Hello,

We sell building toys online, mostly to parents of children aged six and up, and we want a robot car kit that teaches first steps in programming. The child presses forward, left, right and enter on the car itself, and the car then drives that route. It needs a friendly face. We expect to sell 30,000 a year.

It has to build together with the blocks we already sell: 20 mm cubes on a 10 mm grid, with square studs 6.98 mm at the root and 5 mm long, and sockets 6.9 mm between their ribs. Built up, it may be 180 mm long, 140 mm wide and 85 mm high, and weigh 250 g with its cells. It runs at 3 V on ordinary household cells, for at least four hours of play.

One forward step is 150 mm, to within 20 mm, as on our printed route sheets. Left and right turn it on the spot. It should drive at 0.1 to 0.25 m/s on a smooth table.

Returns eat our margin. Children force the wheels by hand, with about 10 N at the rim, and press the keys with up to 15 N; neither may break the car, tip it or pull it apart. Parcels get thrown and toys fall off tables, so after a fall of 0.75 m it may come apart but must go back together. No push fit may need more than 40 N. If a drive fails we want to post a new one, which a parent fits with a screwdriver and no soldering. The car must pass EN 71 and EN 62115.

We need it at 9 euros ex works, without cells. The maker is a toy moulder. His moulds take four slides at most, and he assembles by hand, with no gluing or plastic welding.

Please send us a proposal.

## Design

## What the floor and the child ask of it

I plan for about 215 g, or 2.1 N, with three quarters of it on the driven wheels. Each then carries 0.79 N. With rubber at a friction of 0.8 and a tyre radius of 20.5 mm, a wheel skids at 0.79 × 0.8 × 20.5 = 13 N mm. More than about 0.013 N m is of no use for driving.

The hand is harsher. 10 N at the rim is 0.2 N m, and 15 N on a key is more than seven times the car's weight.

## Turning on the spot

A steered axle loses at once: with a wheelbase of 115 mm and 30° of lock it turns on a radius of 115 / tan 30° = 199 mm. Two wheels driven separately, 109 mm apart, turn the car about the point between them.

The third wheel could swivel, but a castor kicks the car sideways as it flips round, and these moves are short. A fixed wheel without a tyre skids instead. With 0.5 N on it and a friction of 0.4, the turn costs each drive 0.2 × 115 / 109 × 20.5 = 4 N mm. It is the same moulding as the driven wheels, so one mould makes all three.

## The third wheel goes behind the tail

The tray's underside is 31 mm above the floor and the wheel is 37 mm high, so it cannot run underneath. A special 30 mm wheel could, with its axle at most 95 mm behind the front; but the left key would then lie only about 2.6 mm inside the triangle of the wheels, and a hard press there, slightly slanted, could tip the car. I put the axle at 135 mm.

Keys near the tail would still lie as little as 3.5 mm inside this triangle, and the switch outside it. So the keys stand in the middle of the board and the switch ahead of them, all at least 12.6 mm inside. The keys' tops are 51.5 mm above the floor. Even without the help of the car's weight, a press may therefore slant by arctan(12.6 / 51.5) = 14°, where 3.5 mm would allow 4°.

The wheel hangs on a 100 mm beam of the block system. A press on enter puts about 8.3 N on the wheel, 25 mm behind the tray's edge. With four studs, 5 to 65 mm ahead of that edge, the front one is pulled with 8.3 × 25 × 65 / 6900 = 2 N. With two studs in the last 20 mm it would be 8.3 × 25 × 15 / 250 = 12.5 N. The wheel also stands 5.4 mm outside the beam's edge, and that twist adds about 8.3 × 5.4 / 4.9 / 4 = 2.3 N to each stud.

## Two AA cells set the tray's width

Running takes about 0.3 A. AAA cells of some 0.9 Ah give three hours, which is too little. Two C cells add over 80 g and break the mass limit. AA cells of about 2 Ah should last six hours.

Their holder is 58 mm long and lies across the car between two 10 mm towers, which gives a tray 80 mm wide. Under the tray it would collide with the beam, and the child would have to turn the car over. The cells lie close behind the driven axle, where their weight gives grip. The towers carry the eyes on two cubes.

## A drive two grid cells wide

Each drive is a box of 20 × 80 × 21 mm that plugs under the tray with two studs. Its inside is 16.6 mm wide, which takes a size 030 motor, 15.5 mm across; the common 130 is 20 mm. With its shaft the 030 is 27.6 mm long, so it lies lengthwise. Laid across, it would need boxes 40 mm wide, a wider tray, and five spur stages of 2.6 to 1.

A worm turns the corner and gives 18 to 1 in one stage. Spur pairs of 10 to 26 and 12 to 30 follow: 18 × 2.6 × 2.5 = 117. The motor's 11,000 rpm becomes 94 rpm, or 0.20 m/s. Its stall torque of 1.1 mN m becomes 1.1 × 117 × 0.35 = 45 N mm, about 3.5 times the skid limit. The efficiency of 0.35 counts on grease.

PA6 and acetal alternate through the train, so that no plastic runs on itself. The compound gears turn on bought 2 mm needle rollers. The 3 mm steel output shaft runs in seats moulded half in each shell. With 7 N on a wheel, from a press on the left key, it sees 7 × 14.5 / 2.65 = 38 MPa at the box's face.

## A wheel that a hand may force

The worm resists being driven back, so a forced wheel loads the teeth. At 0.2 N m the 12-tooth pinion would take 0.2 / 0.0075 = 27 N, or 27 / (3 × 0.5 × 0.245) = 73 MPa, more than moist PA6 stands. So the last gear is free on a toothed hub, and a spring presses it home with about 6 N (1.7 N/mm × 3.4 mm). I estimate slip at 0.055 N m, just above stall, which leaves the pinion 20 MPa. Friction governs that figure. If it comes out low, the drive still has room down to 0.013 N m.

## Fits for small hands

Studs are 0.08 mm tight on the sockets' ribs. A wheel's square socket clears its stud and grips it on four thin ribs, 0.06 mm tight; a pupil's peg has three. Thin ribs keep the force low where a full-faced fit would swing with every hundredth. I estimate 27 N for a wheel and 30 N for a pupil.

## Sixteen plastic mouldings

At 30,000 cars a year all the plastic is injection moulded. Blocks, shells, wheels and the cells' lid are ABS, whose small, even shrinkage suits the stud fits. The tray needs three slides, the beam two and the cubes four, the maker's limit. Both drives use the same pieces: the shells have shaft seats on both sides, and the gears go in turned end for end. The shaft is cold headed, the tyre pressed from natural rubber.

## Keys, stall and leads

The board carries four tactile keys, a slide switch and two H-bridges. A step-up converter keeps the controller at 3.3 V while the motors start. Both motors stalled draw 1.4 A, so the controller stops them once either draws over 0.35 A for half a second. A resettable 1.5 A fuse covers shorts beyond it, and a MOSFET blocks reversed cells. On the board the fuse would leave the supply lead ahead of it unprotected, so it is a strap soldered to the holder's red tag, and the lead starts behind it.

The steps are timed. Encoders would add a sensor and more wires to each drive, and the price aim rules them out.

Each wire of a motor lead is pinched from 1.4 to 1.15 mm between the shells, which keeps a pull off the solder. It runs under the tray, up the tail and beneath the board to its plug. The supply plug has another pitch, so it cannot go into a motor's socket.

## Assembly and a posted spare

Gears and motor are laid into the lower shell, greased, and closed with two screws from below. The holder, with the fuse on its tag, is screwed to the tray, the drives plug in, and the board goes on over their leads with four screws. Beam, wheels and eyes push on. The cells go in last, and the lid closes over them with two screws. To change a drive, a parent removes those four screws, pulls the plug and unplugs the box.

## Check against the brief

- Size: met, 159 × 124 × 72 mm over eyes and wheels, of 180 × 140 × 85 mm.
- Mass: met by estimate, about 215 g with cells, of 250 g.
- Blocks: met for grid, sockets and studs. The eye discs' studs are 5 mm long, since 4 mm would fall short of the system. The tray's deck lies at 10 mm and its towers' tops at 20 mm; at 10.5 and 21 mm the side and front sockets would sit 0.5 mm off the grid in height, and the tops 1 mm.
- Speed: met by calculation on fresh cells, 0.20 m/s free and about 0.14 m/s at the skid limit. At 2.4 V and 0.15 A a motor it is 0.20 × (2.4 − 0.64) / 3 = 0.12 m/s, and below about 2.1 V it misses 0.1 m/s. The controller must call for new cells there, which isn't in the model yet.
- Step of 150 ± 20 mm: not shown yet; the sum covers only the cells' voltage. Each motor's 0.15 A loses 0.15 × 3 / 0.7 = 0.64 V in the winding, however tired the cells. At 2.4 V the car therefore runs at (2.4 − 0.64) / (3 − 0.64) = 0.75 of its speed, and with a fixed time it would stop about 38 mm short. So the controller measures the cells' voltage and lengthens steps and turns to suit, here by 1 / 0.75 = 1.33, which gives 150 × 0.75 × 1.33 = 150 mm; what error remains is to be tested. The motors' spread in speed, friction and run-on must share 20 / 150 = 13%. I need the motor's tolerance from its maker, and if it is too wide, each car's step time must be trimmed.
- Turning on the spot: met, but the tail sweeps a radius of 134 mm.
- Four hours at 3 V: to be tested; about six expected.
- 15 N on the keys: no tipping under a press slanted by up to 14°, by geometry. The car's weight adds only about 5° to that, so one slanted by 20° can still lift a wheel; how far children slant it is to be tested, and so is the studs' hold. If they do reach 20°, the left and right keys must move inward. The slide switch is pushed sideways, so the child must still steady the car there.
- Forced wheel: to be tested, with the clutch's slip torque. Tipping stays open: slip takes 55 / 20.5 = 2.7 N at the rim, but an upward push of about 0.8 N, the load on that wheel, already starts to tip a car that nobody holds. Either a softer spring must let the clutch slip below 0.8 × 20.5 = 16 N mm, which leaves little above the 13 N mm for driving, or you tell me that the child holds the car.
- Fall of 0.75 m: to be tested. Cubes and beam are held by friction alone, so I expect pieces to come off. From an open holder the cells would come out too, and a coin could short them and burn a child, so a lid with two screws covers them, at the cost of one more moulding.
- Push fits under 40 N: to be tested. The beam's four studs go in together, so each may take 10 N at most.
- Drive changed with a screwdriver: met, with a spare built for its own side. The two motor plugs are alike, and swapping them swaps left and right, so plugs and sockets must still be marked.
- EN 71 and EN 62115: to be tested.
- Maker's limits: met; four slides at most, no glue or welding.
- 9 euros: not costed; prices for mouldings, bought parts and assembly must come in before release. The shared wheel, the drives' common pieces, the timed steps and the push fits serve it.

design.py (build123d, millimetres) builds the pieces and their assembly, and ends with product, the parts list, where each made piece names the folder of its shop programs. Part 1 of 2:

FILE: design.py
"""Push-button programmable robot car. x runs across the car toward its left wheel, y from the eyes to the tail, z up."""

import math
from functools import cache

from build123d import *


# Block system: square studs in ribbed sockets
GRID = 10
BLOCK = 2 * GRID
SKIN = 1.4  # outer walls, at a socket's mouth
PARTITION = 1
SOCKET = 6.9  # between the crests of the ribs, at the mouth of every socket, upright or sideways
GRIP = 0.08  # interference of studs on the ribs; their mould steel is tuned by trial to within 0.03
STUD = SOCKET + GRIP  # at the root of every stud
STUD_H = 5
STUD_BORE = 4.2
RIB_W = 1.3
RIB_PITCH = 3.2
FLOOR_RIB_L = 7.5
DIVIDER = 1.5  # between two windows
EDGE_R = 0.5
LEAD_IN = 0.4
DRAFT = 0.6  # degrees, in sockets, and on studs and ribs
WALL_DRAFT = 1

# Tray, measured from its underside and its front
TRAY_W, TRAY_L = 80, 110
DECK, DECK_T = GRID, 1.5
SOCKET_Z = GRID / 2
FRONT_H, FRONT_T = 15, 1.7
TOWER_L, TOWER_H = 40, BLOCK
FRONT_SOCKETS = (-25, -5, 5, 25)
SIDE_SOCKETS = 10
EYELET_X, EYELET_Z, EYELET_D, EYELET_DEPTH = 15, 6.3, 3.8, 6
BAY_L = 30  # open bays under the cells
SHELF_H = 12.5  # ribs that carry the cell holder
SHELF_RIB_X, SHELF_RIB_T = 17.5, 1.3
SHELF_RIB_Y = (19, 45)
OVAL_Y, OVAL_L, OVAL_W, OVAL_T, OVAL_H = 10, 9, 6, 1.6, 12
GUIDE_Y, GUIDE_D, GUIDE_H = 10, 1.4, 15.5  # bead on each tower's inner face
LEDGE_H, LEDGE_X, LEDGE_Y, LEDGE_CORE_Y = 14.3, 25, 103.4, (104.8, 108.2)  # ledges that carry the board's rear edge
FENCE_X, FENCE_Y, FENCE_T = 27.5, (49.2, 55), 1.5  # an L-shaped wall under each of its front corners
LUG_X, LUG_H, LUG_R = 35.6, 17, 1.5
BLEND = 0.4  # along the tops of walls, lugs and ribs
FRONT_LUG, REAR_LUG = (49, 63), (94.5, TRAY_L)
LATCH_Y, LATCH_L = (50.4, 100), 8  # recess and window in each lug
LATCH_Z, LATCH_RECESS, LATCH_DEPTH, LATCH_WINDOW = 12.7, 1.3, 3.2, (6.5, 2.8)
TAIL_T = 1.7
WIRE_RIB_X, WIRE_RIB_Y = (6, 17.5), 104
PINCH_X, PINCH_Y, PINCH_L = 7.5, 47, 5  # rib that pinches the supply lead against the holder

# Gearmotor box, measured from its seam and its front
BOX_W, BOX_L, BOX_H, BOX_WALL, BOX_FLOOR = 20, 80, 21, 1.7, 1.5
BOX_X = TRAY_W / 2 - BOX_W / 2
TAIL_SLOT = 3.4
LAP_H, LAP_T, LAP_PLAY, LAP_LEAD, SEAM = 0.8, 0.6, 0.08, 0.3, 0.2
LAP_RUNS = ((-1, 15), (46, 73))
BOX_STUDS = ((-5, 15), (5, 75))
BOX_SCREW_Y = (7.5, 69.5)
BOX_SCREW_SEAT = 1.5
PILLAR_X, THRUST_X = 6.4, 6.1  # inner faces of the output shaft's pillars, and of the pins' pillars, which take the fast gears' end thrust of 0.5 N at most
WIRE_D, WIRE_X = 1.4, 3.3
NOTCH_X, NOTCH_W, NOTCH_DEPTH = 4.7, 1.3, 1.7  # notches that hold the motor's wires while the box is closed
WIRE_GAP = 1.15  # where a lead is pinched to take a pull off its solder joint

# Gear train, 117 to 1; worm, teeth, pins, journals, thrust faces and clutch run in plastic-safe grease (PAO, NLGI 1, 0.3 g a box)
MODULE, PRESSURE, ADDENDUM, BACKLASH, SHIFT = 0.5, 20, 0.95, 0.1, 0.3
WORM_WHEEL, FIRST_PINION, SECOND_WHEEL, SECOND_PINION, OUTPUT_WHEEL = 18, 10, 26, 12, 30
WORM_D, WORM_ENDS, WORM_PLAY = 4.5, (-4, 3.5), 0.08
WORM_WHEEL_ROOM = 0.6  # between its teeth and the floor
KNURL_GRIP, KNURL_L = 0.02, 4  # plastic on steel: the knurl bites, and the hub round it is hardly stretched
GEAR_FACE, GEAR_HUB, GEAR_BORE, GEAR_DISH = 3, 4, 2.1, 0.6
FIRST_NECK_D, GATE_STEP = 6.8, 0.7  # the first gear is gated on a shoulder, so far below its thrust face
AXIAL_PLAY = 0.1  # at each end of a gear or shaft
GEAR_END, TRAIN_END = THRUST_X - AXIAL_PLAY, PILLAR_X - AXIAL_PLAY  # ends of the fast gears; outer faces of the clutch hub and the shaft's flange
SECOND_FACE, SECOND_FACE_X, OUTPUT_FACE_X = 2.3, 3.2, -4.7
SECOND_NECK_D, SECOND_NECK_X = 7.4, -0.8
PIN_D, PIN_L, PIN_PLAY, PIN_SEAT_L, PIN_LEAD = 2, 17.8, 0.1, 18.1, 0.3  # DIN 5402 needle roller, 17.53 to 17.8 long; the shortest reaches 2.3 into either seat
SHAFT_D, SHAFT_PLAY, SHAFT_OUT, SHAFT_FLATS, SHAFT_FLAT_L = 3, 0.2, 9.7, 2.4, 4.5
SHAFT_FLANGE_D, SHAFT_FLANGE_T = 6.6, 1  # the spring's seat, and the stop of the clutch hub
CLUTCH_D, CLUTCH_TEETH, CLUTCH_H, CLUTCH_TIP, CLUTCH_FLANK = 9, 6, 0.6, 0.5, 50
SLEEVE_D, SLEEVE_BORE, SLEEVE_END = 5.2, 3.15, TRAIN_END - SHAFT_FLANGE_T
SPRING_D, SPRING_WIRE, SPRING_COILS, SPRING_FREE = 6.6, 0.6, 3.5, 10.4  # 5.9 N as fitted, 7 N on the tips of the clutch teeth
SPRING_L = SLEEVE_END - OUTPUT_FACE_X - GEAR_FACE

# Motor of size 030
MOTOR_D, MOTOR_FLATS, MOTOR_L, MOTOR_CAP = 15.5, 12, 18.6, 2.6
MOTOR_BOSS_D, MOTOR_BOSS_H, MOTOR_SHAFT_D, MOTOR_SHAFT_L = 4, 1.2, 1.5, 9
MOTOR_TAG_L, MOTOR_PLAY = 2.4, 0.08
MOTOR_Y, MOTOR_Z = 45.5, 2.95
CAPACITOR_D, CAPACITOR_T, CAPACITOR_UP = 3.6, 1.6, 3.9

# Wheels, measured from the middle of the tyre
TYRE_BORE, TYRE_CORD = 33.4, 3.8
TYRE_STRETCH = 1  # the seat is so much wider than the bore; the tyre is drawn unstretched
TRACK = 109
AXLE_Y = 20
AXLE_Z = TYRE_BORE / 2 + TYRE_CORD
FLANGE_D, FLANGE_Z, FLANGE_T = 37, 2.3, 1.2
RIM_D, RIM_R, RIM_BORE, WHEEL_WALL = 34.8, 2.4, 31, 1.5
WHEEL_BACK, RIM_FACE, WHEEL_FACE, WHEEL_CROWN = -4, 5.9, 6.7, 7.5
DISH_D, DOME_D, DISH_DEPTH, GATE_MARK_D = 17.6, 14.6, 0.8, 2.8  # a dished ring round a low dome
DISH_BLEND = 2
WHEEL_HUB, WHEEL_HUB_R, WHEEL_RIBS, WHEEL_RIB_T = 8.2, 2.4, 4, 1
# The hub's socket clears the stud's flats and corners, and grips it on one thin rib in each wall: about 27 N on or off, and 12 MPa in the hub
WHEEL_SOCKET, WHEEL_SOCKET_CLEAR, WHEEL_SOCKET_R, WHEEL_GRIP, WHEEL_GRIP_W = 5, 5.4, 1.1, 0.06, 0.6
WHEEL_STUD_L, WHEEL_STUD_BORE, WHEEL_STUD_R = 6, 3.5, 0.9
CONNECTOR_D, CONNECTOR_GAP, CONNECTOR_FLANGE_D, CONNECTOR_FLANGE_T = 7, 1, 9, 1.2

# Rear wheel and its block
REAR_X, REAR_Y, REAR_Z = -4.7, 135, FLANGE_D / 2
REAR_BLOCK_X = -15
BEAM_Y, BEAM_L, BEAM_STUDS = 40, 5 * BLOCK, (5, 25, 45, 65)  # the block reaches far under the tray
BEAM_W = GRID - 0.2  # it clears the gearmotor in the next column
JOURNAL_D, JOURNAL_PLAY, JOURNAL_BOSS_D, AXLE_HEAD_D, AXLE_HEAD_T, END_FLOAT = 6.75, 0.25, 9.4, 9, 1.2, 0.15

# Eyes
DISC_D, DISC_T, DISC_OFF = 21.2, 1.5, 3
DISC_BOSS_D, DISC_STUD_L = 7.6, STUD_H
PUPIL_D, PUPIL_T, PUPIL_CROWN = 14.2, 1, 0.4
PEG_HOLE, PEG_D, PEG_L, PEG_BORE = 4, 3.8, 4, 2
PEG_RIBS, PEG_RIB_W, PEG_GRIP = 3, 0.6, 0.05  # the peg clears its hole and grips on thin ribs: about 30 N in or out

# Board, with places measured from its middle
BOARD_W, BOARD_L, BOARD_T, BOARD_Y = 70, 52, 1.2, 79.5
BOARD_HOLES = [(x, y) for x in (-30, 30) for y in (-20, 20)]
KEYS = {"right": (-17.5, -7.5), "forward": (-2, -8.5), "enter": (-2, 0.3), "left": (13.5, -7.5)}  # keys and switch lie 12.6 or more inside the triangle of the wheels
KEY_W, KEY_H, KEY_BODY_H, KEY_BUTTON_D, KEY_PINS, KEY_TRAVEL, KEY_DRILL = 6, 5, 3.5, 3.5, (6.5, 4.5), 0.25, 1.1
POWER_AT = (-20, -18)
SLIDE_BODY, SLIDE_LEVER, SLIDE_TRAVEL, SLIDE_PITCH, SLIDE_DRILL = (8.5, 3.7, 3.5), (2, 1.5, 2), 2, 2.5, 0.9
MOTOR_SOCKETS = ((24.6, -10), (24.6, 0.6))
SUPPLY_SOCKET = (12.7, -19.2)
XH = dict(pitch=2.5, length=7.4, width=5.75, height=7, wall=0.8, floor=2, row=0.5, pin=0.64, drill=1, mated=9.8)  # JST XH, two poles
PH = dict(pitch=2, length=5.9, width=4.5, height=6, wall=0.55, floor=1.6, row=0.55, pin=0.5, drill=0.75, mated=8)  # JST PH, two poles

# Holder for two IEC LR6 cells
CELL_D, CELL_L, CELL_PITCH, CELL_Z = 14.3, 50.3, 14.8, 9
HOLDER_L, HOLDER_W, HOLDER_H, HOLDER_WALL, HOLDER_FLOOR, HOLDER_R = 58, 31.6, 15.2, 1.5, 1.6, 4
HOLDER_Y = 32.4
HOLDER_LIP = ((9, 6.5), (10.3, 13), (11.5, 15.2), (17, 15.2), (23, 9))
HOLDER_LIP_ANGLE = 41
HOLDER_SCREW_X = (-12, 12)
CONTACT_T, CONTACT_W, CELL_TIP_X = 0.4, 9, 26.3
FUSE_L, FUSE_BODY, FUSE_TAB_W, FUSE_TAB_T = 20, (11, 5, 0.8), 4, 0.2  # a strap on the red tag

# Lid over the cells
LID_ROOM, LID_T, LID_WALL, LID_PLAY = 16.5, 1.5, 1.2, 0.3  # room above the holder's underside
LID_SEAT, LID_SCREW_X, LID_SCREW_Y = 16, (-22, 22), 10  # two bosses on the tray, ahead of the holder

# Tapping screws: diameter, length, head diameter, head height, pilot, clearance hole, boss
SMALL_SCREW = dict(d=2.2, length=6.5, head=4.2, high=1.83, pilot=1.75, clear=2.4, boss=4.8)
BOARD_SCREW = dict(d=3, length=8, head=6, high=1.6, pilot=2.4, clear=3.2, boss=6)
PILOT_EXTRA = 0.8  # under a screw's tip

# Places that follow from the sizes
TRAY_Z = AXLE_Z + BOX_H / 2
BOARD_TOP = TRAY_Z + LEDGE_H + BOARD_T
HOLDER_Z = TRAY_Z + SHELF_H
FIRST_Z = MOTOR_Z - (WORM_D + MODULE * WORM_WHEEL) / 2
SECOND_Y = AXLE_Y + MODULE * (SECOND_PINION + OUTPUT_WHEEL) / 2
FIRST_Y = SECOND_Y + math.sqrt((MODULE * (FIRST_PINION + SECOND_WHEEL) / 2) ** 2 - FIRST_Z**2)
PINS = ((FIRST_Y, FIRST_Z), (SECOND_Y, 0))
BULKHEAD_Y = BOX_L - TAIL_SLOT - BOX_WALL
HUB_X = TRACK / 2 + WHEEL_BACK
REAR_HUB_X = REAR_X + WHEEL_BACK

ON = (Align.CENTER, Align.CENTER, Align.MIN)
UNDER = (Align.CENTER, Align.CENTER, Align.MAX)
SIDES = (1, -1)
COMPASS = {"E": 0, "N": 90, "W": 180, "S": 270}


def level(z, way=1):
    """A horizontal plane at height z that faces up (1) or down (-1)."""
    return Plane((0, 0, z), x_dir=(1, 0, 0), z_dir=(0, 0, way))


def slab(x0, x1, y0, y1, z0, z1, draft=DRAFT):
    """A drafted rectangular block or pocket that has its full size at z0."""
    way = 1 if z1 > z0 else -1
    with BuildPart() as block:
        with BuildSketch(level(z0, way)):
            with Locations(((x0 + x1) / 2, way * (y0 + y1) / 2)):
                Rectangle(abs(x1 - x0), abs(y1 - y0))
        extrude(amount=abs(z1 - z0), taper=draft)
    return block.part


def square_boss(size, corner, z0, z1, draft=DRAFT):
    """A drafted square boss or core pin with round corners, on the z axis, that has its full size at z0."""
    with BuildPart() as pin:
        add(slab(-size / 2, size / 2, -size / 2, size / 2, z0, z1, draft))
        fillet(pin.edges().group_by(Axis.Z)[1], corner)
    return pin.part


def boss(x, y, d, z0, z1, draft=DRAFT):
    """A drafted round boss or core pin that has its full diameter at z0."""
    way = 1 if z1 > z0 else -1
    with BuildPart() as pin:
        with Locations(Location((x, y, z0), (0 if way > 0 else 180, 0, 0))):
            Cone(d / 2, d / 2 - abs(z1 - z0) * math.tan(math.radians(draft)), abs(z1 - z0), align=ON)
    return pin.part


def mouth(d, way=1):
    """The lead-in of a round hole whose mouth lies on z = 0 and which runs up (1) or down (-1)."""
    return boss(0, 0, d + 2 * LEAD_IN, 0, way * 2 * LEAD_IN, 45)


# ---------------------------------------------------------------- block system


@cache
def socket(ribbed, depth):
    """The pocket of one grid cell, open at z = 0 (negative depth: it runs down). Partitions carry two ribs, outer walls a low bead."""
    east, north, west, south = (GRID / 2 - (PARTITION / 2 if side in ribbed else SKIN) for side in COMPASS)
    with BuildPart() as pocket:
        with BuildSketch() as outline:
            Polygon((-west, -south), (east, -south), (east, north), (-west, north), align=None)
            for side, angle in COMPASS.items():
                with Locations(Rot(0, 0, angle)):
                    with Locations(*[(SOCKET / 2 + RIB_W, y) for y in ((-RIB_PITCH / 2, RIB_PITCH / 2) if side in ribbed else (0,))]):
                        SlotOverall(2 * RIB_W, RIB_W, mode=Mode.SUBTRACT)
        extrude(outline.face() if depth > 0 else -outline.face(), amount=abs(depth), taper=DRAFT)
    return pocket.part


@cache
def window(ribbed, open_to=""):
    """A socket through an outer wall, which lies on z = 0 and is seen from +z; on the sides open_to it reaches to the floor behind it."""
    east, north, west, south = (GRID / 2 - PARTITION / 2 if side in open_to else GRID / 2 - DIVIDER / 2 if side in ribbed else SOCKET / 2 for side in COMPASS)
    depth = SKIN + 0.3
    with BuildPart() as cutter:
        add(slab(-west, east, -south, north, 0, -depth, 0))
        with BuildSketch():
            for side in ribbed:
                with Locations(Rot(0, 0, COMPASS[side])):
                    with Locations((SOCKET / 2 + RIB_W, -RIB_PITCH / 2), (SOCKET / 2 + RIB_W, RIB_PITCH / 2)):
                        SlotOverall(2 * RIB_W, RIB_W)
        extrude(amount=-depth, mode=Mode.SUBTRACT)
    return cutter.part


def wall_face(x, y, z, facing):
    """The place of a window or stud on an upright wall that faces the given angle; its y points up."""
    a = math.radians(facing)
    return Plane((x, y, z), x_dir=(-math.sin(a), math.cos(a), 0), z_dir=(math.cos(a), math.sin(a), 0)).location


@cache
def floor_ribs(down=True):
    """Two ribs on a floor that lies in the xz plane, behind a window at z = 0."""
    with BuildPart() as ribs:
        with BuildSketch():
            with Locations((-RIB_PITCH / 2, 0), (RIB_PITCH / 2, 0)):
                SlotOverall(GRID - SOCKET, RIB_W, rotation=90)
            if not down:
                with Locations((0, -GRID / 2)):
                    Rectangle(GRID, GRID, mode=Mode.SUBTRACT)
        extrude(amount=-FLOOR_RIB_L)
    return ribs.part


@cache
def stud(size=STUD, height=STUD_H, bore=STUD_BORE, corner=0.6, draft=DRAFT):
    """A hollow square stud on z = 0."""
    with BuildPart() as peg:
        with BuildSketch():
            RectangleRounded(size, size, corner)
        extrude(amount=height, taper=draft)
        chamfer(peg.edges().group_by(Axis.Z)[-1], LEAD_IN)
        add(square_boss(bore, EDGE_R, height, 0, WALL_DRAFT), mode=Mode.SUBTRACT)
    return peg.part


# ---------------------------------------------------------------- tray


def rows(length):
    return [GRID / 2 + k * GRID for k in range(length // GRID)]


@cache
def tray_pockets():
    """All that is cored from below: two columns of sockets along each side, one row at the front, two bays, and rows from there to the tail."""
    under, edge, pockets = DECK - DECK_T, TRAY_W / 2 - GRID / 2, []
    for x in (c - TRAY_W / 2 for c in rows(TRAY_W)):
        for y in rows(TRAY_L):
            if abs(x) < edge - GRID and GRID < y < GRID + BAY_L:
                continue
            ribbed = "E" * (x < edge) + "N" * (y < TRAY_L - GRID) + "W" * (x > -edge) + "S" * (y > GRID)
            if abs(x) == EYELET_X and y < GRID:
                half = (GRID - PARTITION) / 2
                with BuildPart() as cell:
                    add(slab(x - half, x + half, SKIN, GRID - PARTITION / 2, 0, under))
                    with BuildSketch(Plane.XZ):
                        with Locations((x, EYELET_Z + EYELET_D)):
                            SlotCenterToCenter(2 * EYELET_D, EYELET_D + 2.4, rotation=90)
                    extrude(amount=-EYELET_DEPTH - 1.2, mode=Mode.SUBTRACT)
                pockets.append(cell.part)
            else:
                in_tower = abs(x) == edge and y < TOWER_L
                pockets.append(Pos(x, y) * socket(ribbed, DECK - PARTITION / 2 if in_tower else under))
    for s in SIDES:
        pockets.append(slab(s * PARTITION / 2, s * (TRAY_W / 2 - 2 * GRID - PARTITION / 2), GRID + PARTITION / 2, GRID + BAY_L - PARTITION / 2, 0, under))
        for x0, x1 in ((LEDGE_X + 1.5, edge - GRID + 3.2), (edge - 3.2, edge - 0.6)):  # cores under the ledges and lugs
            pockets.append(slab(s * x0, s * x1, *LEDGE_CORE_Y, under, LEDGE_H - DECK_T))
        for y in LATCH_Y:
            pockets.append(slab(s * (TRAY_W / 2 - LATCH_DEPTH + 0.1), s * (edge + 3.2), y + 1.8, y + LATCH_WINDOW[0] - 0.2, under, LATCH_Z + 0.1))
    return pockets


@cache
def tray_wells():
    """The towers' upper sockets, cored from above."""
    depth = TOWER_H - DECK - PARTITION / 2
    return [Pos(s * (TRAY_W - GRID) / 2, y, TOWER_H) * socket("N" * (y < TOWER_L - GRID) + "S" * (y > GRID), -depth) for s in SIDES for y in rows(TOWER_L)]


@cache
def tray_side_windows(side):
    facing, x, windows = 90 - side * 90, side * TRAY_W / 2, []
    fore, aft = ("W", "E")[::side]
    for y in rows(SIDE_SOCKETS * GRID):
        in_tower = y < TOWER_L
        ribbed = fore * (y > GRID) + aft * (y != TOWER_L - GRID / 2)
        windows.append(wall_face(x, y, SOCKET_Z, facing) * window(ribbed, "N" * in_tower))
        if in_tower:
            windows.append(wall_face(x, y, SOCKET_Z + GRID, facing) * window(ribbed, "S"))
    for y in LATCH_Y:
        windows.append(slab(x, x - side * LATCH_RECESS, y, y + LATCH_L, LATCH_Z, LUG_H, 0))
        windows.append(slab(x - side * LATCH_RECESS, x - side * LATCH_DEPTH, y, y + LATCH_WINDOW[0], LATCH_Z, LATCH_Z + LATCH_WINDOW[1], 0))
    return windows


@cache
def tray_front_windows():
    sockets = [wall_face(x, 0, SOCKET_Z, 270) * window("EW") for x in FRONT_SOCKETS]
    return sockets + [wall_face(s * EYELET_X, 0, EYELET_Z, 270) * boss(0, 0, EYELET_D, 0, -EYELET_DEPTH) for s in SIDES]


def upstand(x0, x1, y0, y1, top):
    """A wall or rib on the deck, with its top edges blended."""
    with BuildPart() as wall:
        add(slab(x0, x1, y0, y1, DECK, top))
        fillet(wall.edges().group_by(Axis.Z)[-1], BLEND)
    return wall.part


def rounded_upstand(x0, x1, y0, y1, along, end):
    """A lug or wall whose top runs round into its free end."""
    with BuildPart() as wall:
        add(slab(x0, x1, y0, y1, DECK, LUG_H))
        fillet(wall.edges().group_by(Axis.Z)[-1].sort_by(along)[end], LUG_R)
        fillet(wall.edges() - wall.edges().group_by(Axis.Z)[0] - wall.edges().filter_by(Axis.X if along == Axis.Y else Axis.Y), BLEND)
    return wall.part


def lug(side, y0, y1, round_end):
    return rounded_upstand(side * LUG_X, side * TRAY_W, y0, y1, Axis.Y, round_end)


def tail_wall(side):
    return rounded_upstand(side * LEDGE_X, side * TRAY_W, TRAY_L - TAIL_T - 0.2, TRAY_L + 1, Axis.X, 0 if side > 0 else -1)


@cache
def tray_envelope():
    """The tray's outer faces: slides form its sides and front, and its tail has draft."""
    with BuildPart() as envelope:
        with BuildSketch(Plane.YZ):
            Polygon((0, 0), (TRAY_L, 0), (TRAY_L - TOWER_H * math.tan(math.radians(DRAFT)), TOWER_H), (0, TOWER_H), align=None)
        extrude(amount=TRAY_W / 2, both=True)
        fillet(envelope.edges(), EDGE_R)
    return envelope.part


def tray_screws():
    """For each screw: its place, the top of its boss, the floor of its pilot hole, and its sizes."""
    board = [(x, BOARD_Y + y, LEDGE_H, LEDGE_H + BOARD_T - BOARD_SCREW["length"] - PILOT_EXTRA, BOARD_SCREW) for x, y in BOARD_HOLES]
    small = [(x, HOLDER_Y, SHELF_H) for x in HOLDER_SCREW_X] + [(x, LID_SCREW_Y, LID_SEAT) for x in LID_SCREW_X]
    return board + [(x, y, top, top + HOLDER_FLOOR - SMALL_SCREW["length"] - PILOT_EXTRA, SMALL_SCREW) for x, y, top in small]


def tray_pilots():
    return [boss(x, y, screw["pilot"], top, floor) + Pos(x, y, top) * mouth(screw["pilot"], -1) for x, y, top, floor, screw in tray_screws()]


def make_tray():
    half, screws = TRAY_W / 2, tray_screws()
    with BuildPart() as tray:
        add(slab(-half, half, 0, TRAY_L, 0, DECK, 0))
        add(upstand(-half - 1, half + 1, -1, FRONT_T, FRONT_H))
        for s in SIDES:
            add(upstand(s * (half - GRID), s * (half + 1), -1, TOWER_L, TOWER_H))
            add([lug(s, *FRONT_LUG, -1), lug(s, REAR_LUG[0], REAR_LUG[1] + 1, 0), tail_wall(s)])
            add(slab(s * LEDGE_X, s * (LUG_X + 1), LEDGE_Y, TRAY_L + 1, DECK, LEDGE_H))
            add([slab(s * FENCE_X, s * (LUG_X + 1), FENCE_Y[0], FENCE_Y[0] + FENCE_T, DECK, LEDGE_H), slab(s * FENCE_X, s * (FENCE_X + FENCE_T), *FENCE_Y, DECK, LEDGE_H)])
            add([upstand(s * x - SHELF_RIB_T / 2, s * x + SHELF_RIB_T / 2, WIRE_RIB_Y, TRAY_L + 1, LEDGE_H) for x in WIRE_RIB_X])
            add(upstand(s * SHELF_RIB_X - SHELF_RIB_T / 2, s * SHELF_RIB_X + SHELF_RIB_T / 2, 1, SHELF_RIB_Y[0], SHELF_H - 0.5))
            add(boss(s * (half - GRID), GUIDE_Y, GUIDE_D, DECK, GUIDE_H))
        add(slab(GRID - half - 1, half - GRID + 1, SHELF_RIB_Y[0] - SHELF_RIB_T / 2, SHELF_RIB_Y[0] + SHELF_RIB_T / 2, DECK, SHELF_H))
        add(slab(GRID, half - GRID, SHELF_RIB_Y[1] - SHELF_RIB_T / 2, SHELF_RIB_Y[1] + SHELF_RIB_T / 2, DECK, SHELF_H))
        add(slab(GRID - half, -SHELF_RIB_X, SHELF_RIB_Y[1] - SHELF_RIB_T / 2, SHELF_RIB_Y[1] + SHELF_RIB_T / 2, DECK, SHELF_H))
        add(slab(PINCH_X - PINCH_L / 2, PINCH_X + PINCH_L / 2, PINCH_Y - SHELF_RIB_T / 2, PINCH_Y + SHELF_RIB_T / 2, DECK, SHELF_H - WIRE_GAP))
        with BuildSketch(level(DECK)):
            with Locations((0, OVAL_Y)):
                SlotOverall(OVAL_L, OVAL_W, rotation=90)
                SlotOverall(OVAL_L - 2 * OVAL_T, OVAL_W - 2 * OVAL_T, rotation=90, mode=Mode.SUBTRACT)
        extrude(amount=OVAL_H - DECK)
        fillet(tray.edges(Select.LAST).group_by(Axis.Z)[-1], EDGE_R)
        add(tray_envelope(), mode=Mode.INTERSECT)
        add([boss(x, y, screw["boss"], DECK - 0.5, top) for x, y, top, floor, screw in screws])
        add(tray_side_windows(1) + tray_side_windows(-1) + tray_front_windows(), mode=Mode.SUBTRACT)
        add(tray_pockets() + tray_wells(), mode=Mode.SUBTRACT)
        add([wall_face(s * half, y, DECK, 90 - s * 90) * floor_ribs() for s in SIDES for y in rows(TOWER_L)]
            + [boss(x, y, screw["boss"] - 0.6, DECK - 0.5, floor - 1) for x, y, top, floor, screw in screws])
        add(tray_pilots(), mode=Mode.SUBTRACT)
    return tray.part


def make_cell_lid():
    """A cap over the cells, with a ledge in front for two screws. Measured from the holder's middle and underside."""
    half, foot, inside, screw_y = HOLDER_L / 2, LID_SEAT - SHELF_H, HOLDER_W / 2 + LID_PLAY, LID_SCREW_Y - HOLDER_Y
    end = half - HOLDER_WALL - 0.2
    with BuildPart() as ledge:
        add(slab(LID_SCREW_X[0] - 4, LID_SCREW_X[1] + 4, screw_y - 3.5, -inside - LID_WALL / 2, foot, foot + HOLDER_FLOOR))
        fillet(ledge.edges().group_by(Axis.Z)[-1], BLEND)
    with BuildPart() as lid:
        add(slab(-half, half, -inside - LID_WALL, inside + LID_WALL, foot, LID_ROOM + LID_T))
        fillet(lid.edges() - lid.edges().group_by(Axis.Z)[0], EDGE_R)
        add(ledge.part)
        add(slab(-half - 1, half + 1, -inside, inside, foot, HOLDER_H + 0.2), mode=Mode.SUBTRACT)
        add(slab(-end, end, -HOLDER_W / 2, HOLDER_W / 2, HOLDER_H, LID_ROOM), mode=Mode.SUBTRACT)
        with Locations(*[(x, screw_y, foot) for x in LID_SCREW_X]):
            Cylinder(SMALL_SCREW["clear"] / 2, 4 * HOLDER_FLOOR, mode=Mode.SUBTRACT)
    return lid.part


# ---------------------------------------------------------------- eyes and rear block

STUD_CELL = 90  # the corner of a cube that carries its stud, as a turn from the corner at +x, +y
CELL_DEPTH = GRID - PARTITION / 2


def cube_pockets(top):
    cell = Pos(GRID / 2, GRID / 2, BLOCK * top) * socket("WS", -CELL_DEPTH if top else CELL_DEPTH)
    return [Rot(0, 0, turn) * cell for turn in COMPASS.values() if top or turn != STUD_CELL]


def cube_windows(turn):
    """Each side has a socket at its upper left and its lower right; the one over the stud is cored from the side alone."""
    lower = socket("WN", -CELL_DEPTH) if turn == STUD_CELL else window("W", "N")
    return [Rot(0, 0, turn) * wall_face(GRID, -GRID / 2, 1.5 * GRID, 0) * window("E", "S"), Rot(0, 0, turn) * wall_face(GRID, GRID / 2, GRID / 2, 0) * lower]


def make_eye_cube():
    with BuildPart() as cube:
        Box(BLOCK, BLOCK, BLOCK, align=ON)
        fillet(cube.edges(), EDGE_R)
        add(cube_pockets(True) + cube_pockets(False), mode=Mode.SUBTRACT)
        for turn in COMPASS.values():
            add(cube_windows(turn), mode=Mode.SUBTRACT)
            add(Rot(0, 0, turn) * wall_face(GRID, -GRID / 2, GRID, 0) * floor_ribs(False))
            if turn != STUD_CELL:
                add(Rot(0, 0, turn) * wall_face(GRID, GRID / 2, GRID, 0) * Rot(0, 0, 180) * floor_ribs(False))
        add(Rot(0, 0, STUD_CELL) * Pos(GRID / 2, GRID / 2) * Rot(180, 0, 0) * stud())
    return cube.part


def make_eye_disc():
    root = STUD + 2 * DISC_OFF * math.tan(math.radians(DRAFT))
    with BuildPart() as disc:
        with Locations((0, 0, DISC_OFF)):
            Cylinder(DISC_D / 2, DISC_T, align=ON)
        fillet(disc.edges().filter_by(GeomType.CIRCLE), EDGE_R)
        add(boss(0, 0, DISC_BOSS_D, DISC_OFF, 0, WALL_DRAFT))
        for s in SIDES:
            with BuildSketch(level(DISC_OFF, -1)):
                with Locations((s * GRID / 2, s * GRID / 2)):
                    RectangleRounded(root, root, 1.2)
                Circle(DISC_D / 2 - EDGE_R - 0.1, mode=Mode.INTERSECT)
            extrude(amount=DISC_OFF + DISC_STUD_L, taper=DRAFT)
        chamfer(disc.edges().group_by(Axis.Z)[0], LEAD_IN)
        add([boss(s * (GRID / 2 - 0.3), -s * (GRID / 2 - 0.3), STUD_BORE, -DISC_STUD_L, DISC_OFF, WALL_DRAFT) for s in SIDES], mode=Mode.SUBTRACT)
        add(boss(0, 0, PEG_HOLE, DISC_OFF + DISC_T, 0), mode=Mode.SUBTRACT)
        add(Pos(0, 0, DISC_OFF + DISC_T) * mouth(PEG_HOLE, -1), mode=Mode.SUBTRACT)
    return disc.part


def make_pupil():
    with BuildPart() as pupil:
        with BuildSketch(Plane.XZ) as section:
            with BuildLine():
                Polyline((0, PUPIL_T + PUPIL_CROWN), (0, 0), (PUPIL_D / 2, 0), (PUPIL_D / 2, PUPIL_T))
                TangentArc((0, PUPIL_T + PUPIL_CROWN), (PUPIL_D / 2, PUPIL_T), tangent=(1, 0))
            make_face()
            fillet(section.vertices().group_by(Axis.X)[-1].sort_by(Axis.Y)[-1], 0.7)
        revolve(axis=Axis.Z)
        add(boss(0, 0, PEG_D, 0, -PEG_L))
        chamfer(pupil.edges().group_by(Axis.Z)[0], 0.2)
        with PolarLocations((PEG_HOLE + PEG_GRIP - PEG_RIB_W) / 2, PEG_RIBS):
            add(boss(0, 0, PEG_RIB_W, 0, 1 - PEG_L))
            add(boss(0, 0, PEG_RIB_W - 2 * (PEG_L - 1) * math.tan(math.radians(DRAFT)), 1 - PEG_L, 0.4 - PEG_L, 20))
        add(boss(0, 0, PEG_BORE, -PEG_L, 0), mode=Mode.SUBTRACT)
    return pupil.part


BEARING_AT = (REAR_Y - BEAM_Y, REAR_Z - TRAY_Z)
BEARING_END = REAR_HUB_X - REAR_BLOCK_X - END_FLOAT


def beam_neighbours(y, fore, aft):
    """The sides on which the block's cell at y has a partition."""
    return fore * (y > GRID) + aft * (y < BEAM_L - GRID)


@cache
def axle_block_pockets(way):
    """The sockets above (1) or below (-1) the floor, which in the last cell lies at the axle's height."""
    z0 = (way - 1) * GRID
    floors = {y: BEARING_AT[1] if y == BEARING_AT[0] else -GRID for y in rows(BEAM_L) if way < 0 or y not in BEAM_STUDS}
    return [Pos(0, y, z0) * socket(beam_neighbours(y, "S", "N"), z + way * PARTITION / 2 - z0) for y, z in floors.items()]


def axle_block_sockets(side):
    """For each socket of the left (1) or right (-1) face: its y, and whether it is in the upper row. They alternate as on the cubes."""
    return [(y, (k % 2 == 0) == (side > 0)) for k, y in enumerate(rows(BEAM_L - GRID))]


@cache
def axle_block_windows(side):
    """The sockets of one side; those under a stud are cored from the side alone."""
    windows = []
    for y, upper in axle_block_sockets(side):
        ribbed = beam_neighbours(y, *("W", "E")[::side])
        cutter = socket(ribbed + "S", SKIN - BEAM_W) if upper and y in BEAM_STUDS else window(ribbed, "S" if upper else "N")
        windows.append(wall_face(side * BEAM_W / 2, y, -GRID / 2 if upper else -1.5 * GRID, 90 - side * 90) * cutter)
    return windows


def axle_block_bore():
    return wall_face(-BEAM_W / 2, *BEARING_AT, 180) * boss(0, 0, JOURNAL_D + JOURNAL_PLAY, 0, -BEAM_W / 2 - BEARING_END)


def make_axle_block():
    """A beam of the block system, half a cube wide, whose last cell is the rear axle's bearing."""
    with BuildPart() as block:
        Box(BEAM_W, BEAM_L, BLOCK, align=(Align.CENTER, Align.MIN, Align.MAX))
        fillet(block.edges(), EDGE_R)
        add(axle_block_pockets(1) + axle_block_pockets(-1), mode=Mode.SUBTRACT)
        add(axle_block_windows(1) + axle_block_windows(-1), mode=Mode.SUBTRACT)
        add([wall_face(s * BEAM_W / 2, y, -GRID, 90 - s * 90) * Rot(0, 0, 0 if upper else 180) * floor_ribs(False)
             for s in SIDES for y, upper in axle_block_sockets(s) if not (upper and y in BEAM_STUDS)])
        with Locations(wall_face(0, *BEARING_AT, 0)):
            Cylinder(JOURNAL_BOSS_D / 2, GRID - SKIN)
            Cylinder(JOURNAL_BOSS_D / 2 - 0.3, BEARING_END, align=ON)
        add([axle_block_bore(), wall_face(-BEAM_W / 2, *BEARING_AT, 180) * mouth(JOURNAL_D + JOURNAL_PLAY, -1)], mode=Mode.SUBTRACT)
        add([Pos(0, y) * stud() for y in BEAM_STUDS])
    return block.part


JOURNAL_L = BEAM_W / 2 + BEARING_END + 2 * END_FLOAT


def wheel_stud():
    return stud(WHEEL_SOCKET + WHEEL_GRIP, WHEEL_STUD_L, WHEEL_STUD_BORE, WHEEL_STUD_R, 0)


def make_rear_axle():
    """Measured from the shoulder that the wheel stops on."""
    with BuildPart() as axle:
        with Locations((0, 0, -JOURNAL_L)):
            Cylinder(AXLE_HEAD_D / 2, AXLE_HEAD_T, align=UNDER)
        chamfer(axle.edges().group_by(Axis.Z)[0], 0.3)
        add([boss(0, 0, JOURNAL_D, -JOURNAL_L, 0), wheel_stud()])
        add(boss(0, 0, JOURNAL_D - 2.8, -JOURNAL_L - AXLE_HEAD_T, -1.4), mode=Mode.SUBTRACT)
    return axle.part


# ---------------------------------------------------------------- wheels


def wheel_face(below, edge):
    """The line of the wheel's face, or of its inside, from the axis out to the radius edge."""
    dome, dish = (DOME_D / 2, WHEEL_FACE - DISH_DEPTH - below), (DISH_D / 2, WHEEL_FACE - below)
    with BuildLine() as line:
        TangentArc((0, WHEEL_CROWN - below), dome, tangent=(1, 0))
        Polyline(dome, dish, (edge, RIM_FACE - below))
    return line.edges()


def wheel_room():
    """The hollow behind the wheel's face."""
    bore = RIM_BORE / 2
    edge = bore - (RIM_FACE - WHEEL_WALL - WHEEL_BACK) * math.tan(math.radians(WALL_DRAFT))
    with BuildPart() as room:
        with BuildSketch(Plane.XZ) as section:
            with BuildLine():
                add(wheel_face(WHEEL_WALL, edge))
                Polyline((0, WHEEL_CROWN - WHEEL_WALL), (0, WHEEL_BACK), (bore, WHEEL_BACK), (edge, RIM_FACE - WHEEL_WALL))
            make_face()
            fillet(section.vertices().group_by(Axis.X)[-2], RIM_R - WHEEL_WALL)
        revolve(axis=Axis.Z)
    return room.part


def wheel_hub():
    """The square hub, tied to the rim at its corners so that its walls can give."""
    root, crest, wall = WHEEL_CROWN - WHEEL_WALL + 0.1, WHEEL_SOCKET / 2, WHEEL_SOCKET_CLEAR / 2
    with BuildPart() as room:
        add(square_boss(WHEEL_SOCKET_CLEAR, WHEEL_SOCKET_R, WHEEL_BACK, root))
        for z, more in ((WHEEL_BACK, LEAD_IN), (WHEEL_BACK + 2 * LEAD_IN, -LEAD_IN)):
            with BuildSketch(level(z)):
                RectangleRounded(WHEEL_SOCKET_CLEAR + 2 * more, WHEEL_SOCKET_CLEAR + 2 * more, WHEEL_SOCKET_R + more)
        loft()
        for angle in COMPASS.values():
            with BuildSketch(Plane.XZ.rotated((0, 0, angle))):
                Polygon((wall + 0.1, WHEEL_BACK + LEAD_IN), (wall + 0.1, root), (crest, root), (crest, WHEEL_BACK + 1.2), align=None)
            extrude(amount=WHEEL_GRIP_W / 2, both=True, mode=Mode.SUBTRACT)
    with BuildPart() as hub:
        add(square_boss(WHEEL_HUB, WHEEL_HUB_R, root, WHEEL_BACK))
        with PolarLocations(0, WHEEL_RIBS, 45):
            add(slab(WHEEL_HUB / 2, RIM_BORE / 2 + 0.5, -WHEEL_RIB_T / 2 - 0.1, WHEEL_RIB_T / 2 + 0.1, root, WHEEL_BACK + 1.5))
        add(room.part, mode=Mode.SUBTRACT)
    return hub.part


def make_wheel():
    flange, rim, seat = FLANGE_D / 2, RIM_D / 2, (TYRE_BORE + TYRE_STRETCH) / 2
    inner, outer = FLANGE_Z - FLANGE_T / 2, FLANGE_Z + FLANGE_T / 2
    shoulder = flange - FLANGE_T / 2
    with BuildPart() as wheel:
        with BuildSketch(Plane.XZ) as section:
            with BuildLine():
                Polyline((0, WHEEL_CROWN), (0, WHEEL_BACK), (rim - 0.4, WHEEL_BACK), (rim - 0.2, -outer), (shoulder, -outer))
                ThreePointArc((shoulder, -outer), (flange, -FLANGE_Z), (shoulder, -inner))
                ThreePointArc((shoulder, -inner), (seat, 0), (shoulder, inner))
                ThreePointArc((shoulder, inner), (flange, FLANGE_Z), (shoulder, outer))
                Polyline((shoulder, outer), (rim, outer), (rim - 0.1, RIM_FACE))
                add(wheel_face(0, rim - 0.1))
            make_face()
            fillet(section.vertices().sort_by_distance((rim, RIM_FACE))[0], RIM_R)
            fillet(section.vertices().group_by(Axis.Y)[0].sort_by(Axis.X)[-1], EDGE_R)
            for corner in ((DOME_D / 2, WHEEL_FACE - DISH_DEPTH), (DISH_D / 2, WHEEL_FACE)):
                fillet(section.vertices().sort_by_distance(corner)[0], DISH_BLEND)
        revolve(axis=Axis.Z)
        add(wheel_room() - wheel_hub(), mode=Mode.SUBTRACT)
        with Locations((0, 0, WHEEL_CROWN + 0.05)):  # ring round the gate
            Torus(GATE_MARK_D / 2 - 0.2, 0.4, mode=Mode.SUBTRACT)
    return wheel.part


def make_tyre():
    with BuildPart() as tyre:
        Torus((TYRE_BORE + TYRE_CORD) / 2, TYRE_CORD / 2)
    return tyre.part


def make_wheel_connector():
    """Pressed on the shaft's outer knurl until the shaft's end meets the floor of its bore; the flats slide in and carry the torque.
    Measured from the flange that the wheel stops on."""
    shaft_end, nose = TRAY_W / 2 + SHAFT_OUT - HUB_X, TRAY_W / 2 + CONNECTOR_GAP - HUB_X
    step = shaft_end - SHAFT_FLAT_L + LEAD_IN  # where the bore's flats begin
    with BuildPart() as connector:
        Cylinder(CONNECTOR_FLANGE_D / 2, CONNECTOR_FLANGE_T, align=UNDER)
        add([boss(0, 0, CONNECTOR_D, -CONNECTOR_FLANGE_T, nose, WALL_DRAFT), wheel_stud()])
        fillet(connector.edges().filter_by(GeomType.CIRCLE).filter_by_position(Axis.Z, -CONNECTOR_FLANGE_T, -CONNECTOR_FLANGE_T).sort_by(SortBy.RADIUS)[0], EDGE_R)
        with BuildSketch(level(shaft_end, -1)):
            Circle((SHAFT_D - KNURL_GRIP) / 2)
            Rectangle(SHAFT_FLATS + 0.03, 2 * SHAFT_D, mode=Mode.INTERSECT)
        extrude(amount=shaft_end - nose, mode=Mode.SUBTRACT)
        with Locations((0, 0, nose)):
            Cylinder((SHAFT_D - KNURL_GRIP) / 2, step - nose, align=ON, mode=Mode.SUBTRACT)
        add([Pos(0, 0, nose) * mouth(SHAFT_D), boss(0, 0, SHAFT_D - KNURL_GRIP, step, step + LEAD_IN, 45)], mode=Mode.SUBTRACT)
    return connector.part


# ---------------------------------------------------------------- gearmotor


def box_outline(inset):
    with BuildSketch() as outline:
        with Locations((0, BOX_L / 2)):
            Rectangle(BOX_W - 2 * inset, BOX_L - 2 * inset)
    return outline.sketch


@cache
def shell_envelope(way):
    with BuildPart() as envelope:
        add(slab(-BOX_W / 2, BOX_W / 2, 0, BOX_L, 0, way * BOX_H / 2))
        fillet(envelope.edges() - envelope.edges().group_by(Axis.Z)[0 if way > 0 else -1], 0.7)
    return envelope.part


def lap(outer, inner, height, lead=0):
    """The runs of the lapped seam, between two insets from the outside; a lead-in slopes the outer face's top."""
    with BuildPart() as runs:
        extrude(box_outline(outer), amount=height)
        if lead:
            chamfer(runs.edges().group_by(Axis.Z)[-1], lead)
        extrude(box_outline(inner), amount=height, mode=Mode.SUBTRACT)
        add(Compound([slab(-BOX_W, BOX_W, y0, y1, 0, height, 0) for y0, y1 in LAP_RUNS]), mode=Mode.INTERSECT)
    return runs.part


def pillar(side, face, y, d, floor):
    """Half of a bearing for a shaft of diameter d, with a lead-in at the seam for the hub that runs on its face."""
    with BuildPart() as post:
        add(slab(side * face, side * (BOX_W / 2 - 0.5), y - d / 2 - 1.3, y + d / 2 + 1.3, floor, 0))
        chamfer(post.edges().filter_by(Axis.Y).filter_by_position(Axis.Z, 0, 0).sort_by(Axis.X)[0 if side > 0 else -1], LEAD_IN)
    return post.part


def pin_mouth(y, width, way):
    """The lead-in round a pin's seat, at the seam."""
    return slab(-PIN_SEAT_L / 2 - PIN_LEAD, PIN_SEAT_L / 2 + PIN_LEAD, y - width / 2 - PIN_LEAD, y + width / 2 + PIN_LEAD, 0, way * 2 * PIN_LEAD, 45)


def motor_section(more=0):
    with BuildSketch() as section:
        Circle(MOTOR_D / 2 + more)
        Rectangle(2 * MOTOR_D, MOTOR_FLATS + 2 * more, mode=Mode.INTERSECT)
    return section.sketch


def shell(way):
    """What the upper (1) and the lower (-1) shell share: walls, bulkheads, bearing pillars and the motor's cradle inside."""
    inside, floor, wall = BOX_W / 2 - BOX_WALL, way * (BOX_H / 2 - BOX_FLOOR), BOX_W / 2 - 0.5
    motor_end = MOTOR_Y + MOTOR_L + MOTOR_PLAY
    with BuildPart() as half:
        add(shell_envelope(way))
        add([slab(-inside, inside, BOX_WALL, BULKHEAD_Y, 0, floor), slab(-inside, inside, BOX_L - TAIL_SLOT, BOX_L - BOX_WALL, 0, floor)], mode=Mode.SUBTRACT)
        add(slab(-BOX_W, BOX_W, BOX_L - TAIL_SLOT, BOX_L + 1, 0, way * TAIL_SLOT / 2, 0), mode=Mode.SUBTRACT)
        for face, y, d in ((PILLAR_X, AXLE_Y, SHAFT_D), (THRUST_X, SECOND_Y, PIN_D), (THRUST_X, FIRST_Y, PIN_D)):
            add([pillar(s, face, y, d, floor) for s in SIDES])
        add(slab(-wall, wall, MOTOR_Y - 1.25, MOTOR_Y - MOTOR_PLAY, floor, 0))
        add([slab(-wall, wall, MOTOR_Y + y - 0.6, MOTOR_Y + y + 0.6, floor, 0 if way < 0 else MOTOR_Z) for y in (4, MOTOR_L - 4)])
        add([slab(s * 5, s * wall, motor_end, motor_end + 1.2, floor, 0) for s in SIDES])
        extrude(Plane((0, MOTOR_Y, MOTOR_Z), x_dir=(1, 0, 0), z_dir=(0, -1, 0)) * motor_section(MOTOR_PLAY), amount=-MOTOR_L, mode=Mode.SUBTRACT)
        with Locations(wall_face(0, AXLE_Y, 0, 0)):
            Cylinder((SHAFT_D + SHAFT_PLAY) / 2, 2 * BOX_W, mode=Mode.SUBTRACT)
        with Locations(wall_face(0, SECOND_Y, 0, 0)):
            Cylinder((PIN_D + PIN_PLAY) / 2, PIN_SEAT_L, mode=Mode.SUBTRACT)
        add(pin_mouth(SECOND_Y, PIN_D + PIN_PLAY, way), mode=Mode.SUBTRACT)
    return half.part


def screw_wells():
    """The lower shell's wells for the screws' heads."""
    return [boss(0, y, SMALL_SCREW["head"] + 0.7, -BOX_H / 2, -BOX_SCREW_SEAT) for y in BOX_SCREW_Y]


def make_lower_shell():
    with BuildPart() as lower:
        add(shell(-1))
        with BuildSketch():  # the seam's shadow line
            add(box_outline(-1))
            with Locations((0, BOX_L / 2)):
                RectangleRounded(BOX_W - 2 * SEAM, BOX_L - 2 * SEAM, EDGE_R, mode=Mode.SUBTRACT)
        extrude(amount=-SEAM, mode=Mode.SUBTRACT)
        add(lap(BOX_WALL - LAP_T, BOX_WALL, LAP_H, LAP_LEAD))
        add([boss(0, y, SMALL_SCREW["head"] + 3, BOX_FLOOR - BOX_H / 2, 0) for y in BOX_SCREW_Y])
        add(screw_wells(), mode=Mode.SUBTRACT)
        with Locations(*[(0, y, 0) for y in BOX_SCREW_Y]):
            Cylinder(SMALL_SCREW["clear"] / 2, BOX_SCREW_SEAT, align=UNDER, mode=Mode.SUBTRACT)
        with Locations(wall_face(0, FIRST_Y, FIRST_Z, 0)):  # hollow under the worm wheel
            Cylinder(MODULE * (WORM_WHEEL / 2 + ADDENDUM) + WORM_WHEEL_ROOM, GEAR_FACE + 2 * WORM_WHEEL_ROOM, mode=Mode.SUBTRACT)
        with BuildSketch(Plane.YZ):  # the first pin lies at the foot of two slots
            with Locations((FIRST_Y, FIRST_Z)):
                Circle((PIN_D + PIN_PLAY) / 2)
                Trapezoid(PIN_D + PIN_PLAY, -FIRST_Z, 90 + WALL_DRAFT, align=(Align.CENTER, Align.MIN))
        extrude(amount=PIN_SEAT_L / 2, both=True, mode=Mode.SUBTRACT)
        add(pin_mouth(FIRST_Y, PIN_D + PIN_PLAY - 2 * FIRST_Z * math.tan(math.radians(WALL_DRAFT)), -1), mode=Mode.SUBTRACT)
        with BuildSketch(Plane.XZ.offset(-BULKHEAD_Y)):  # flared notches, into which the two wires are pushed below the seam
            with Locations((-NOTCH_X, 0), (NOTCH_X, 0)):
                SlotOverall(2 * NOTCH_DEPTH, NOTCH_W, rotation=90)
                Trapezoid(NOTCH_W + 2 * LEAD_IN, 0.6, 45, rotation=180, align=(Align.CENTER, Align.MIN))
        extrude(amount=BOX_WALL + 0.2, both=True, mode=Mode.SUBTRACT)
    return lower.part


def tongue(x0, x1, y0, y1, tip, lead):
    """A finger that reaches below the seam, with a lead-in all round."""
    with BuildPart() as finger:
        add(slab(x0, x1, y0, y1, 0, tip))
        chamfer(finger.edges().group_by(Axis.Z)[0], lead)
    return finger.part


def make_upper_shell():
    ceiling = BOX_H / 2 - BOX_FLOOR
    with BuildPart() as upper:
        add(shell(1))
        add(lap(BOX_WALL - LAP_T - LAP_PLAY, BOX_WALL + 0.2, LAP_H + 0.1), mode=Mode.SUBTRACT)
        for y in BOX_SCREW_Y:
            add(boss(0, y, SMALL_SCREW["boss"], ceiling, 0))
            add([boss(0, y, SMALL_SCREW["pilot"], 0, ceiling), Pos(0, y) * mouth(SMALL_SCREW["pilot"])], mode=Mode.SUBTRACT)
        half_pin = PIN_D / 2 - 0.05
        for s in SIDES:  # tongues that hold the first pin down and pinch the wires in their notches
            add(tongue(s * (THRUST_X + 0.55), s * PIN_L / 2, FIRST_Y - half_pin, FIRST_Y + half_pin, FIRST_Z + (PIN_D + PIN_PLAY) / 2, 0.3))
            add(tongue(s * NOTCH_X - NOTCH_W / 2 + 0.05, s * NOTCH_X + NOTCH_W / 2 - 0.05, BULKHEAD_Y + 0.1, BULKHEAD_Y + BOX_WALL - 0.1, WIRE_GAP - NOTCH_DEPTH, 0.2))
        with BuildSketch(Plane.XZ.offset(-MOTOR_Y)):  # notch for the motor's boss
            with Locations((0, MOTOR_Z)):
                Circle(MOTOR_BOSS_D / 2 + MOTOR_PLAY)
                Trapezoid(MOTOR_BOSS_D + 2 * MOTOR_PLAY, MOTOR_Z, 95, rotation=180, align=(Align.CENTER, Align.MIN))
        extrude(amount=1.5, mode=Mode.SUBTRACT)
        add([Pos(x, y, BOX_H / 2) * stud() for x, y in BOX_STUDS])
    return upper.part


def involute(angle):
    return math.tan(angle) - angle


def teeth(count, shift=0):
    """The outline of an involute spur gear with a tooth on +x."""
    pressure, pitch = math.radians(PRESSURE), MODULE * count / 2
    base, tip, root = pitch * math.cos(pressure), pitch + MODULE * (ADDENDUM + shift), pitch - MODULE * (1.25 - shift)
    thick = MODULE * (math.pi / 2 + 2 * shift * math.tan(pressure)) - BACKLASH / 2

    def flank(r, side, turn):
        a = turn + side * (thick / (2 * pitch) + involute(pressure) - involute(math.acos(min(base / r, 1))))
        return r * math.cos(a), r * math.sin(a)

    foot, step = max(base, root), 2 * math.pi / count
    with BuildSketch() as outline:
        with BuildLine():
            for turn in (k * step for k in range(count)):
                for side in SIDES:
                    ThreePointArc(*[flank(r, side, turn) for r in (foot, (foot + tip) / 2, tip)])
                    if root < foot:
                        Line(flank(root, side, turn), flank(foot, side, turn))
                Line(flank(tip, -1, turn), flank(tip, 1, turn))
                Line(flank(root, 1, turn), flank(root, -1, turn + step))
        make_face()
    return outline.sketch


def dish(inner, outer, z, way):
    """A ring-shaped recess that thins a wheel's web."""
    with BuildPart() as recess:
        with BuildSketch(level(z, way)):
            Circle(outer / 2)
            Circle(inner / 2, mode=Mode.SUBTRACT)
        extrude(amount=GEAR_DISH)
    return recess.part


def pin_bore(end):
    """Half of a gear's bore, cored from that end to the middle, where it is narrowest."""
    wide = GEAR_BORE + 2 * GEAR_END * math.tan(math.radians(DRAFT))
    with BuildPart() as bore:
        add([boss(0, 0, wide, end * GEAR_END, 0), boss(0, 0, wide + 0.3, end * GEAR_END, end * (GEAR_END - 0.4), 45)])
    return bore.part


def make_first_gear():
    """Worm wheel and first pinion; z = 0 lies in the middle of the box."""
    with BuildPart() as gear:
        extrude(teeth(WORM_WHEEL), amount=GEAR_FACE / 2, both=True)
        extrude(teeth(FIRST_PINION, SHIFT), amount=SECOND_FACE_X + SECOND_FACE)
        add(boss(0, 0, FIRST_NECK_D, -GEAR_FACE / 2, GATE_STEP - GEAR_END))
        add([boss(0, 0, GEAR_HUB, end * (GEAR_END - 1), end * GEAR_END) for end in SIDES])
        add([pin_bore(end) for end in SIDES], mode=Mode.SUBTRACT)
    return gear.part

def make_second_gear():
    """Second wheel and second pinion."""
    with BuildPart() as gear:
        extrude(Pos(0, 0, SECOND_FACE_X) * teeth(SECOND_WHEEL, -SHIFT), amount=SECOND_FACE)
        add(boss(0, 0, SECOND_NECK_D, SECOND_FACE_X, SECOND_NECK_X))
        extrude(Pos(0, 0, SECOND_NECK_X) * teeth(SECOND_PINION, SHIFT), amount=OUTPUT_FACE_X - SECOND_NECK_X)
        add([boss(0, 0, GEAR_HUB, SECOND_FACE_X, GEAR_END), boss(0, 0, GEAR_HUB, OUTPUT_FACE_X, -GEAR_END)])
        add([dish(GEAR_HUB + 0.8, MODULE * SECOND_WHEEL - 4, SECOND_FACE_X + SECOND_FACE, -1), *[pin_bore(end) for end in SIDES]], mode=Mode.SUBTRACT)
    return gear.part


def clutch_teeth(diameter):
    """Radial ridges on z = 0 that ride out of their grooves when the wheel is forced."""
    with BuildPart() as ridges:
        for k in range(CLUTCH_TEETH // 2):
            with BuildSketch(Plane.XZ.rotated((0, 0, k * 360 / CLUTCH_TEETH))):
                Trapezoid(CLUTCH_TIP + 2 * CLUTCH_H / math.tan(math.radians(CLUTCH_FLANK)), CLUTCH_H, CLUTCH_FLANK, align=(Align.CENTER, Align.MIN))
            extrude(amount=diameter, both=True)
        Cylinder(diameter / 2, 4 * CLUTCH_H, mode=Mode.INTERSECT)
    return ridges.part


def make_output_gear():
    """Free on the clutch hub's sleeve."""
    with BuildPart() as gear:
        extrude(teeth(OUTPUT_WHEEL, -SHIFT), amount=GEAR_FACE)
        Cylinder(SLEEVE_D / 2 + 0.1, 4 * GEAR_FACE, mode=Mode.SUBTRACT)
        add([clutch_teeth(CLUTCH_D), mouth(SLEEVE_D + 0.2), dish(SPRING_D + 1, MODULE * OUTPUT_WHEEL - 4, GEAR_FACE, -1)], mode=Mode.SUBTRACT)
    return gear.part


def make_clutch_hub():
    """The shaft enters at the sleeve's end, which clears the knurl, and is pressed home until its flange meets that end.
    z = 0 is the face that the gear lies on."""
    back, front = -TRAIN_END - OUTPUT_FACE_X, SLEEVE_END - OUTPUT_FACE_X
    seat_end = back + KNURL_L
    wide = SLEEVE_BORE + 2 * (front - seat_end) * math.tan(math.radians(DRAFT))
    with BuildPart() as hub:
        Cylinder(CLUTCH_D / 2, -back, align=UNDER)
        add([clutch_teeth(CLUTCH_D - 0.4), boss(0, 0, SLEEVE_D, 0, front)])
        Cylinder((SHAFT_D - KNURL_GRIP) / 2, 4 * TRAIN_END, mode=Mode.SUBTRACT)
        add([boss(0, 0, wide, front, seat_end), boss(0, 0, SLEEVE_BORE, seat_end, seat_end - 0.5, 15), boss(0, 0, wide + 0.6, front, front - LEAD_IN, 45)], mode=Mode.SUBTRACT)
    return hub.part


def make_clutch_spring():
    with BuildPart() as spring:
        Cylinder(SPRING_D / 2, SPRING_L, align=ON)
        Cylinder(SPRING_D / 2 - SPRING_WIRE, SPRING_L, align=ON, mode=Mode.SUBTRACT)
    return spring.part


SHAFT_ENDS = (0.2 - BOX_W / 2, BOX_W / 2 + SHAFT_OUT)
SHAFT_CHAMFER, SHAFT_FILLET = 0.35, 0.15
SHAFT_KNURLS = ((-TRAIN_END, KNURL_L - TRAIN_END), (SHAFT_ENDS[1] - SHAFT_FLAT_L - KNURL_L, SHAFT_ENDS[1] - SHAFT_FLAT_L))


def make_output_shaft():
    """With a headed flange, a knurl for the clutch hub, and a knurl and two flats for the connector."""
    with BuildPart() as shaft:
        with Locations((0, 0, SHAFT_ENDS[0])):
            Cylinder(SHAFT_D / 2, SHAFT_ENDS[1] - SHAFT_ENDS[0], align=ON)
        chamfer(shaft.edges().filter_by(GeomType.CIRCLE), SHAFT_CHAMFER)
        with Locations((0, 0, SLEEVE_END)):
            Cylinder(SHAFT_FLANGE_D / 2, SHAFT_FLANGE_T, align=ON)
        fillet(shaft.edges().filter_by(GeomType.CIRCLE).filter_by_position(Axis.Z, SLEEVE_END - 0.1, TRAIN_END + 0.1), SHAFT_FILLET)
        with Locations(*[(s * (SHAFT_FLATS + SHAFT_D) / 2, 0, SHAFT_ENDS[1]) for s in SIDES]):
            Box(SHAFT_D, SHAFT_D, SHAFT_FLAT_L, align=UNDER, mode=Mode.SUBTRACT)
    return shaft.part


def make_worm():
    """Single start, right hand; z = 0 lies over the worm wheel's axis, where a tooth points to -x."""
    lead, slope = math.pi * MODULE, math.tan(math.radians(PRESSURE))
    root, over = WORM_D / 2 - 1.2 * MODULE, WORM_D / 2 + MODULE + 0.1
    half = [(lead / 2 + WORM_PLAY) / 2 + (r - WORM_D / 2) * slope for r in (root, over)]
    with BuildPart() as groove:
        with BuildSketch(Plane.XZ):
            Polygon((root, -half[0]), (over, -half[1]), (over, half[1]), (root, half[0]), align=None)
        sweep(path=Edge.make_helix(lead, lead, WORM_D / 2), is_frenet=True)
    with BuildPart() as worm:
        with Locations((0, 0, WORM_ENDS[0])):
            Cylinder(WORM_D / 2 + ADDENDUM * MODULE, WORM_ENDS[1] - WORM_ENDS[0], align=ON, rotation=(0, 0, 45))
        for turn in range(math.floor(WORM_ENDS[0] / lead) - 1, math.ceil(WORM_ENDS[1] / lead) + 1):
            add(Pos(0, 0, turn * lead) * groove.part, mode=Mode.SUBTRACT)
        Cylinder((MOTOR_SHAFT_D - KNURL_GRIP) / 2, 4 * WORM_ENDS[1], mode=Mode.SUBTRACT)
        add(Pos(0, 0, WORM_ENDS[0]) * mouth(MOTOR_SHAFT_D - 0.2), mode=Mode.SUBTRACT)
    return worm.part
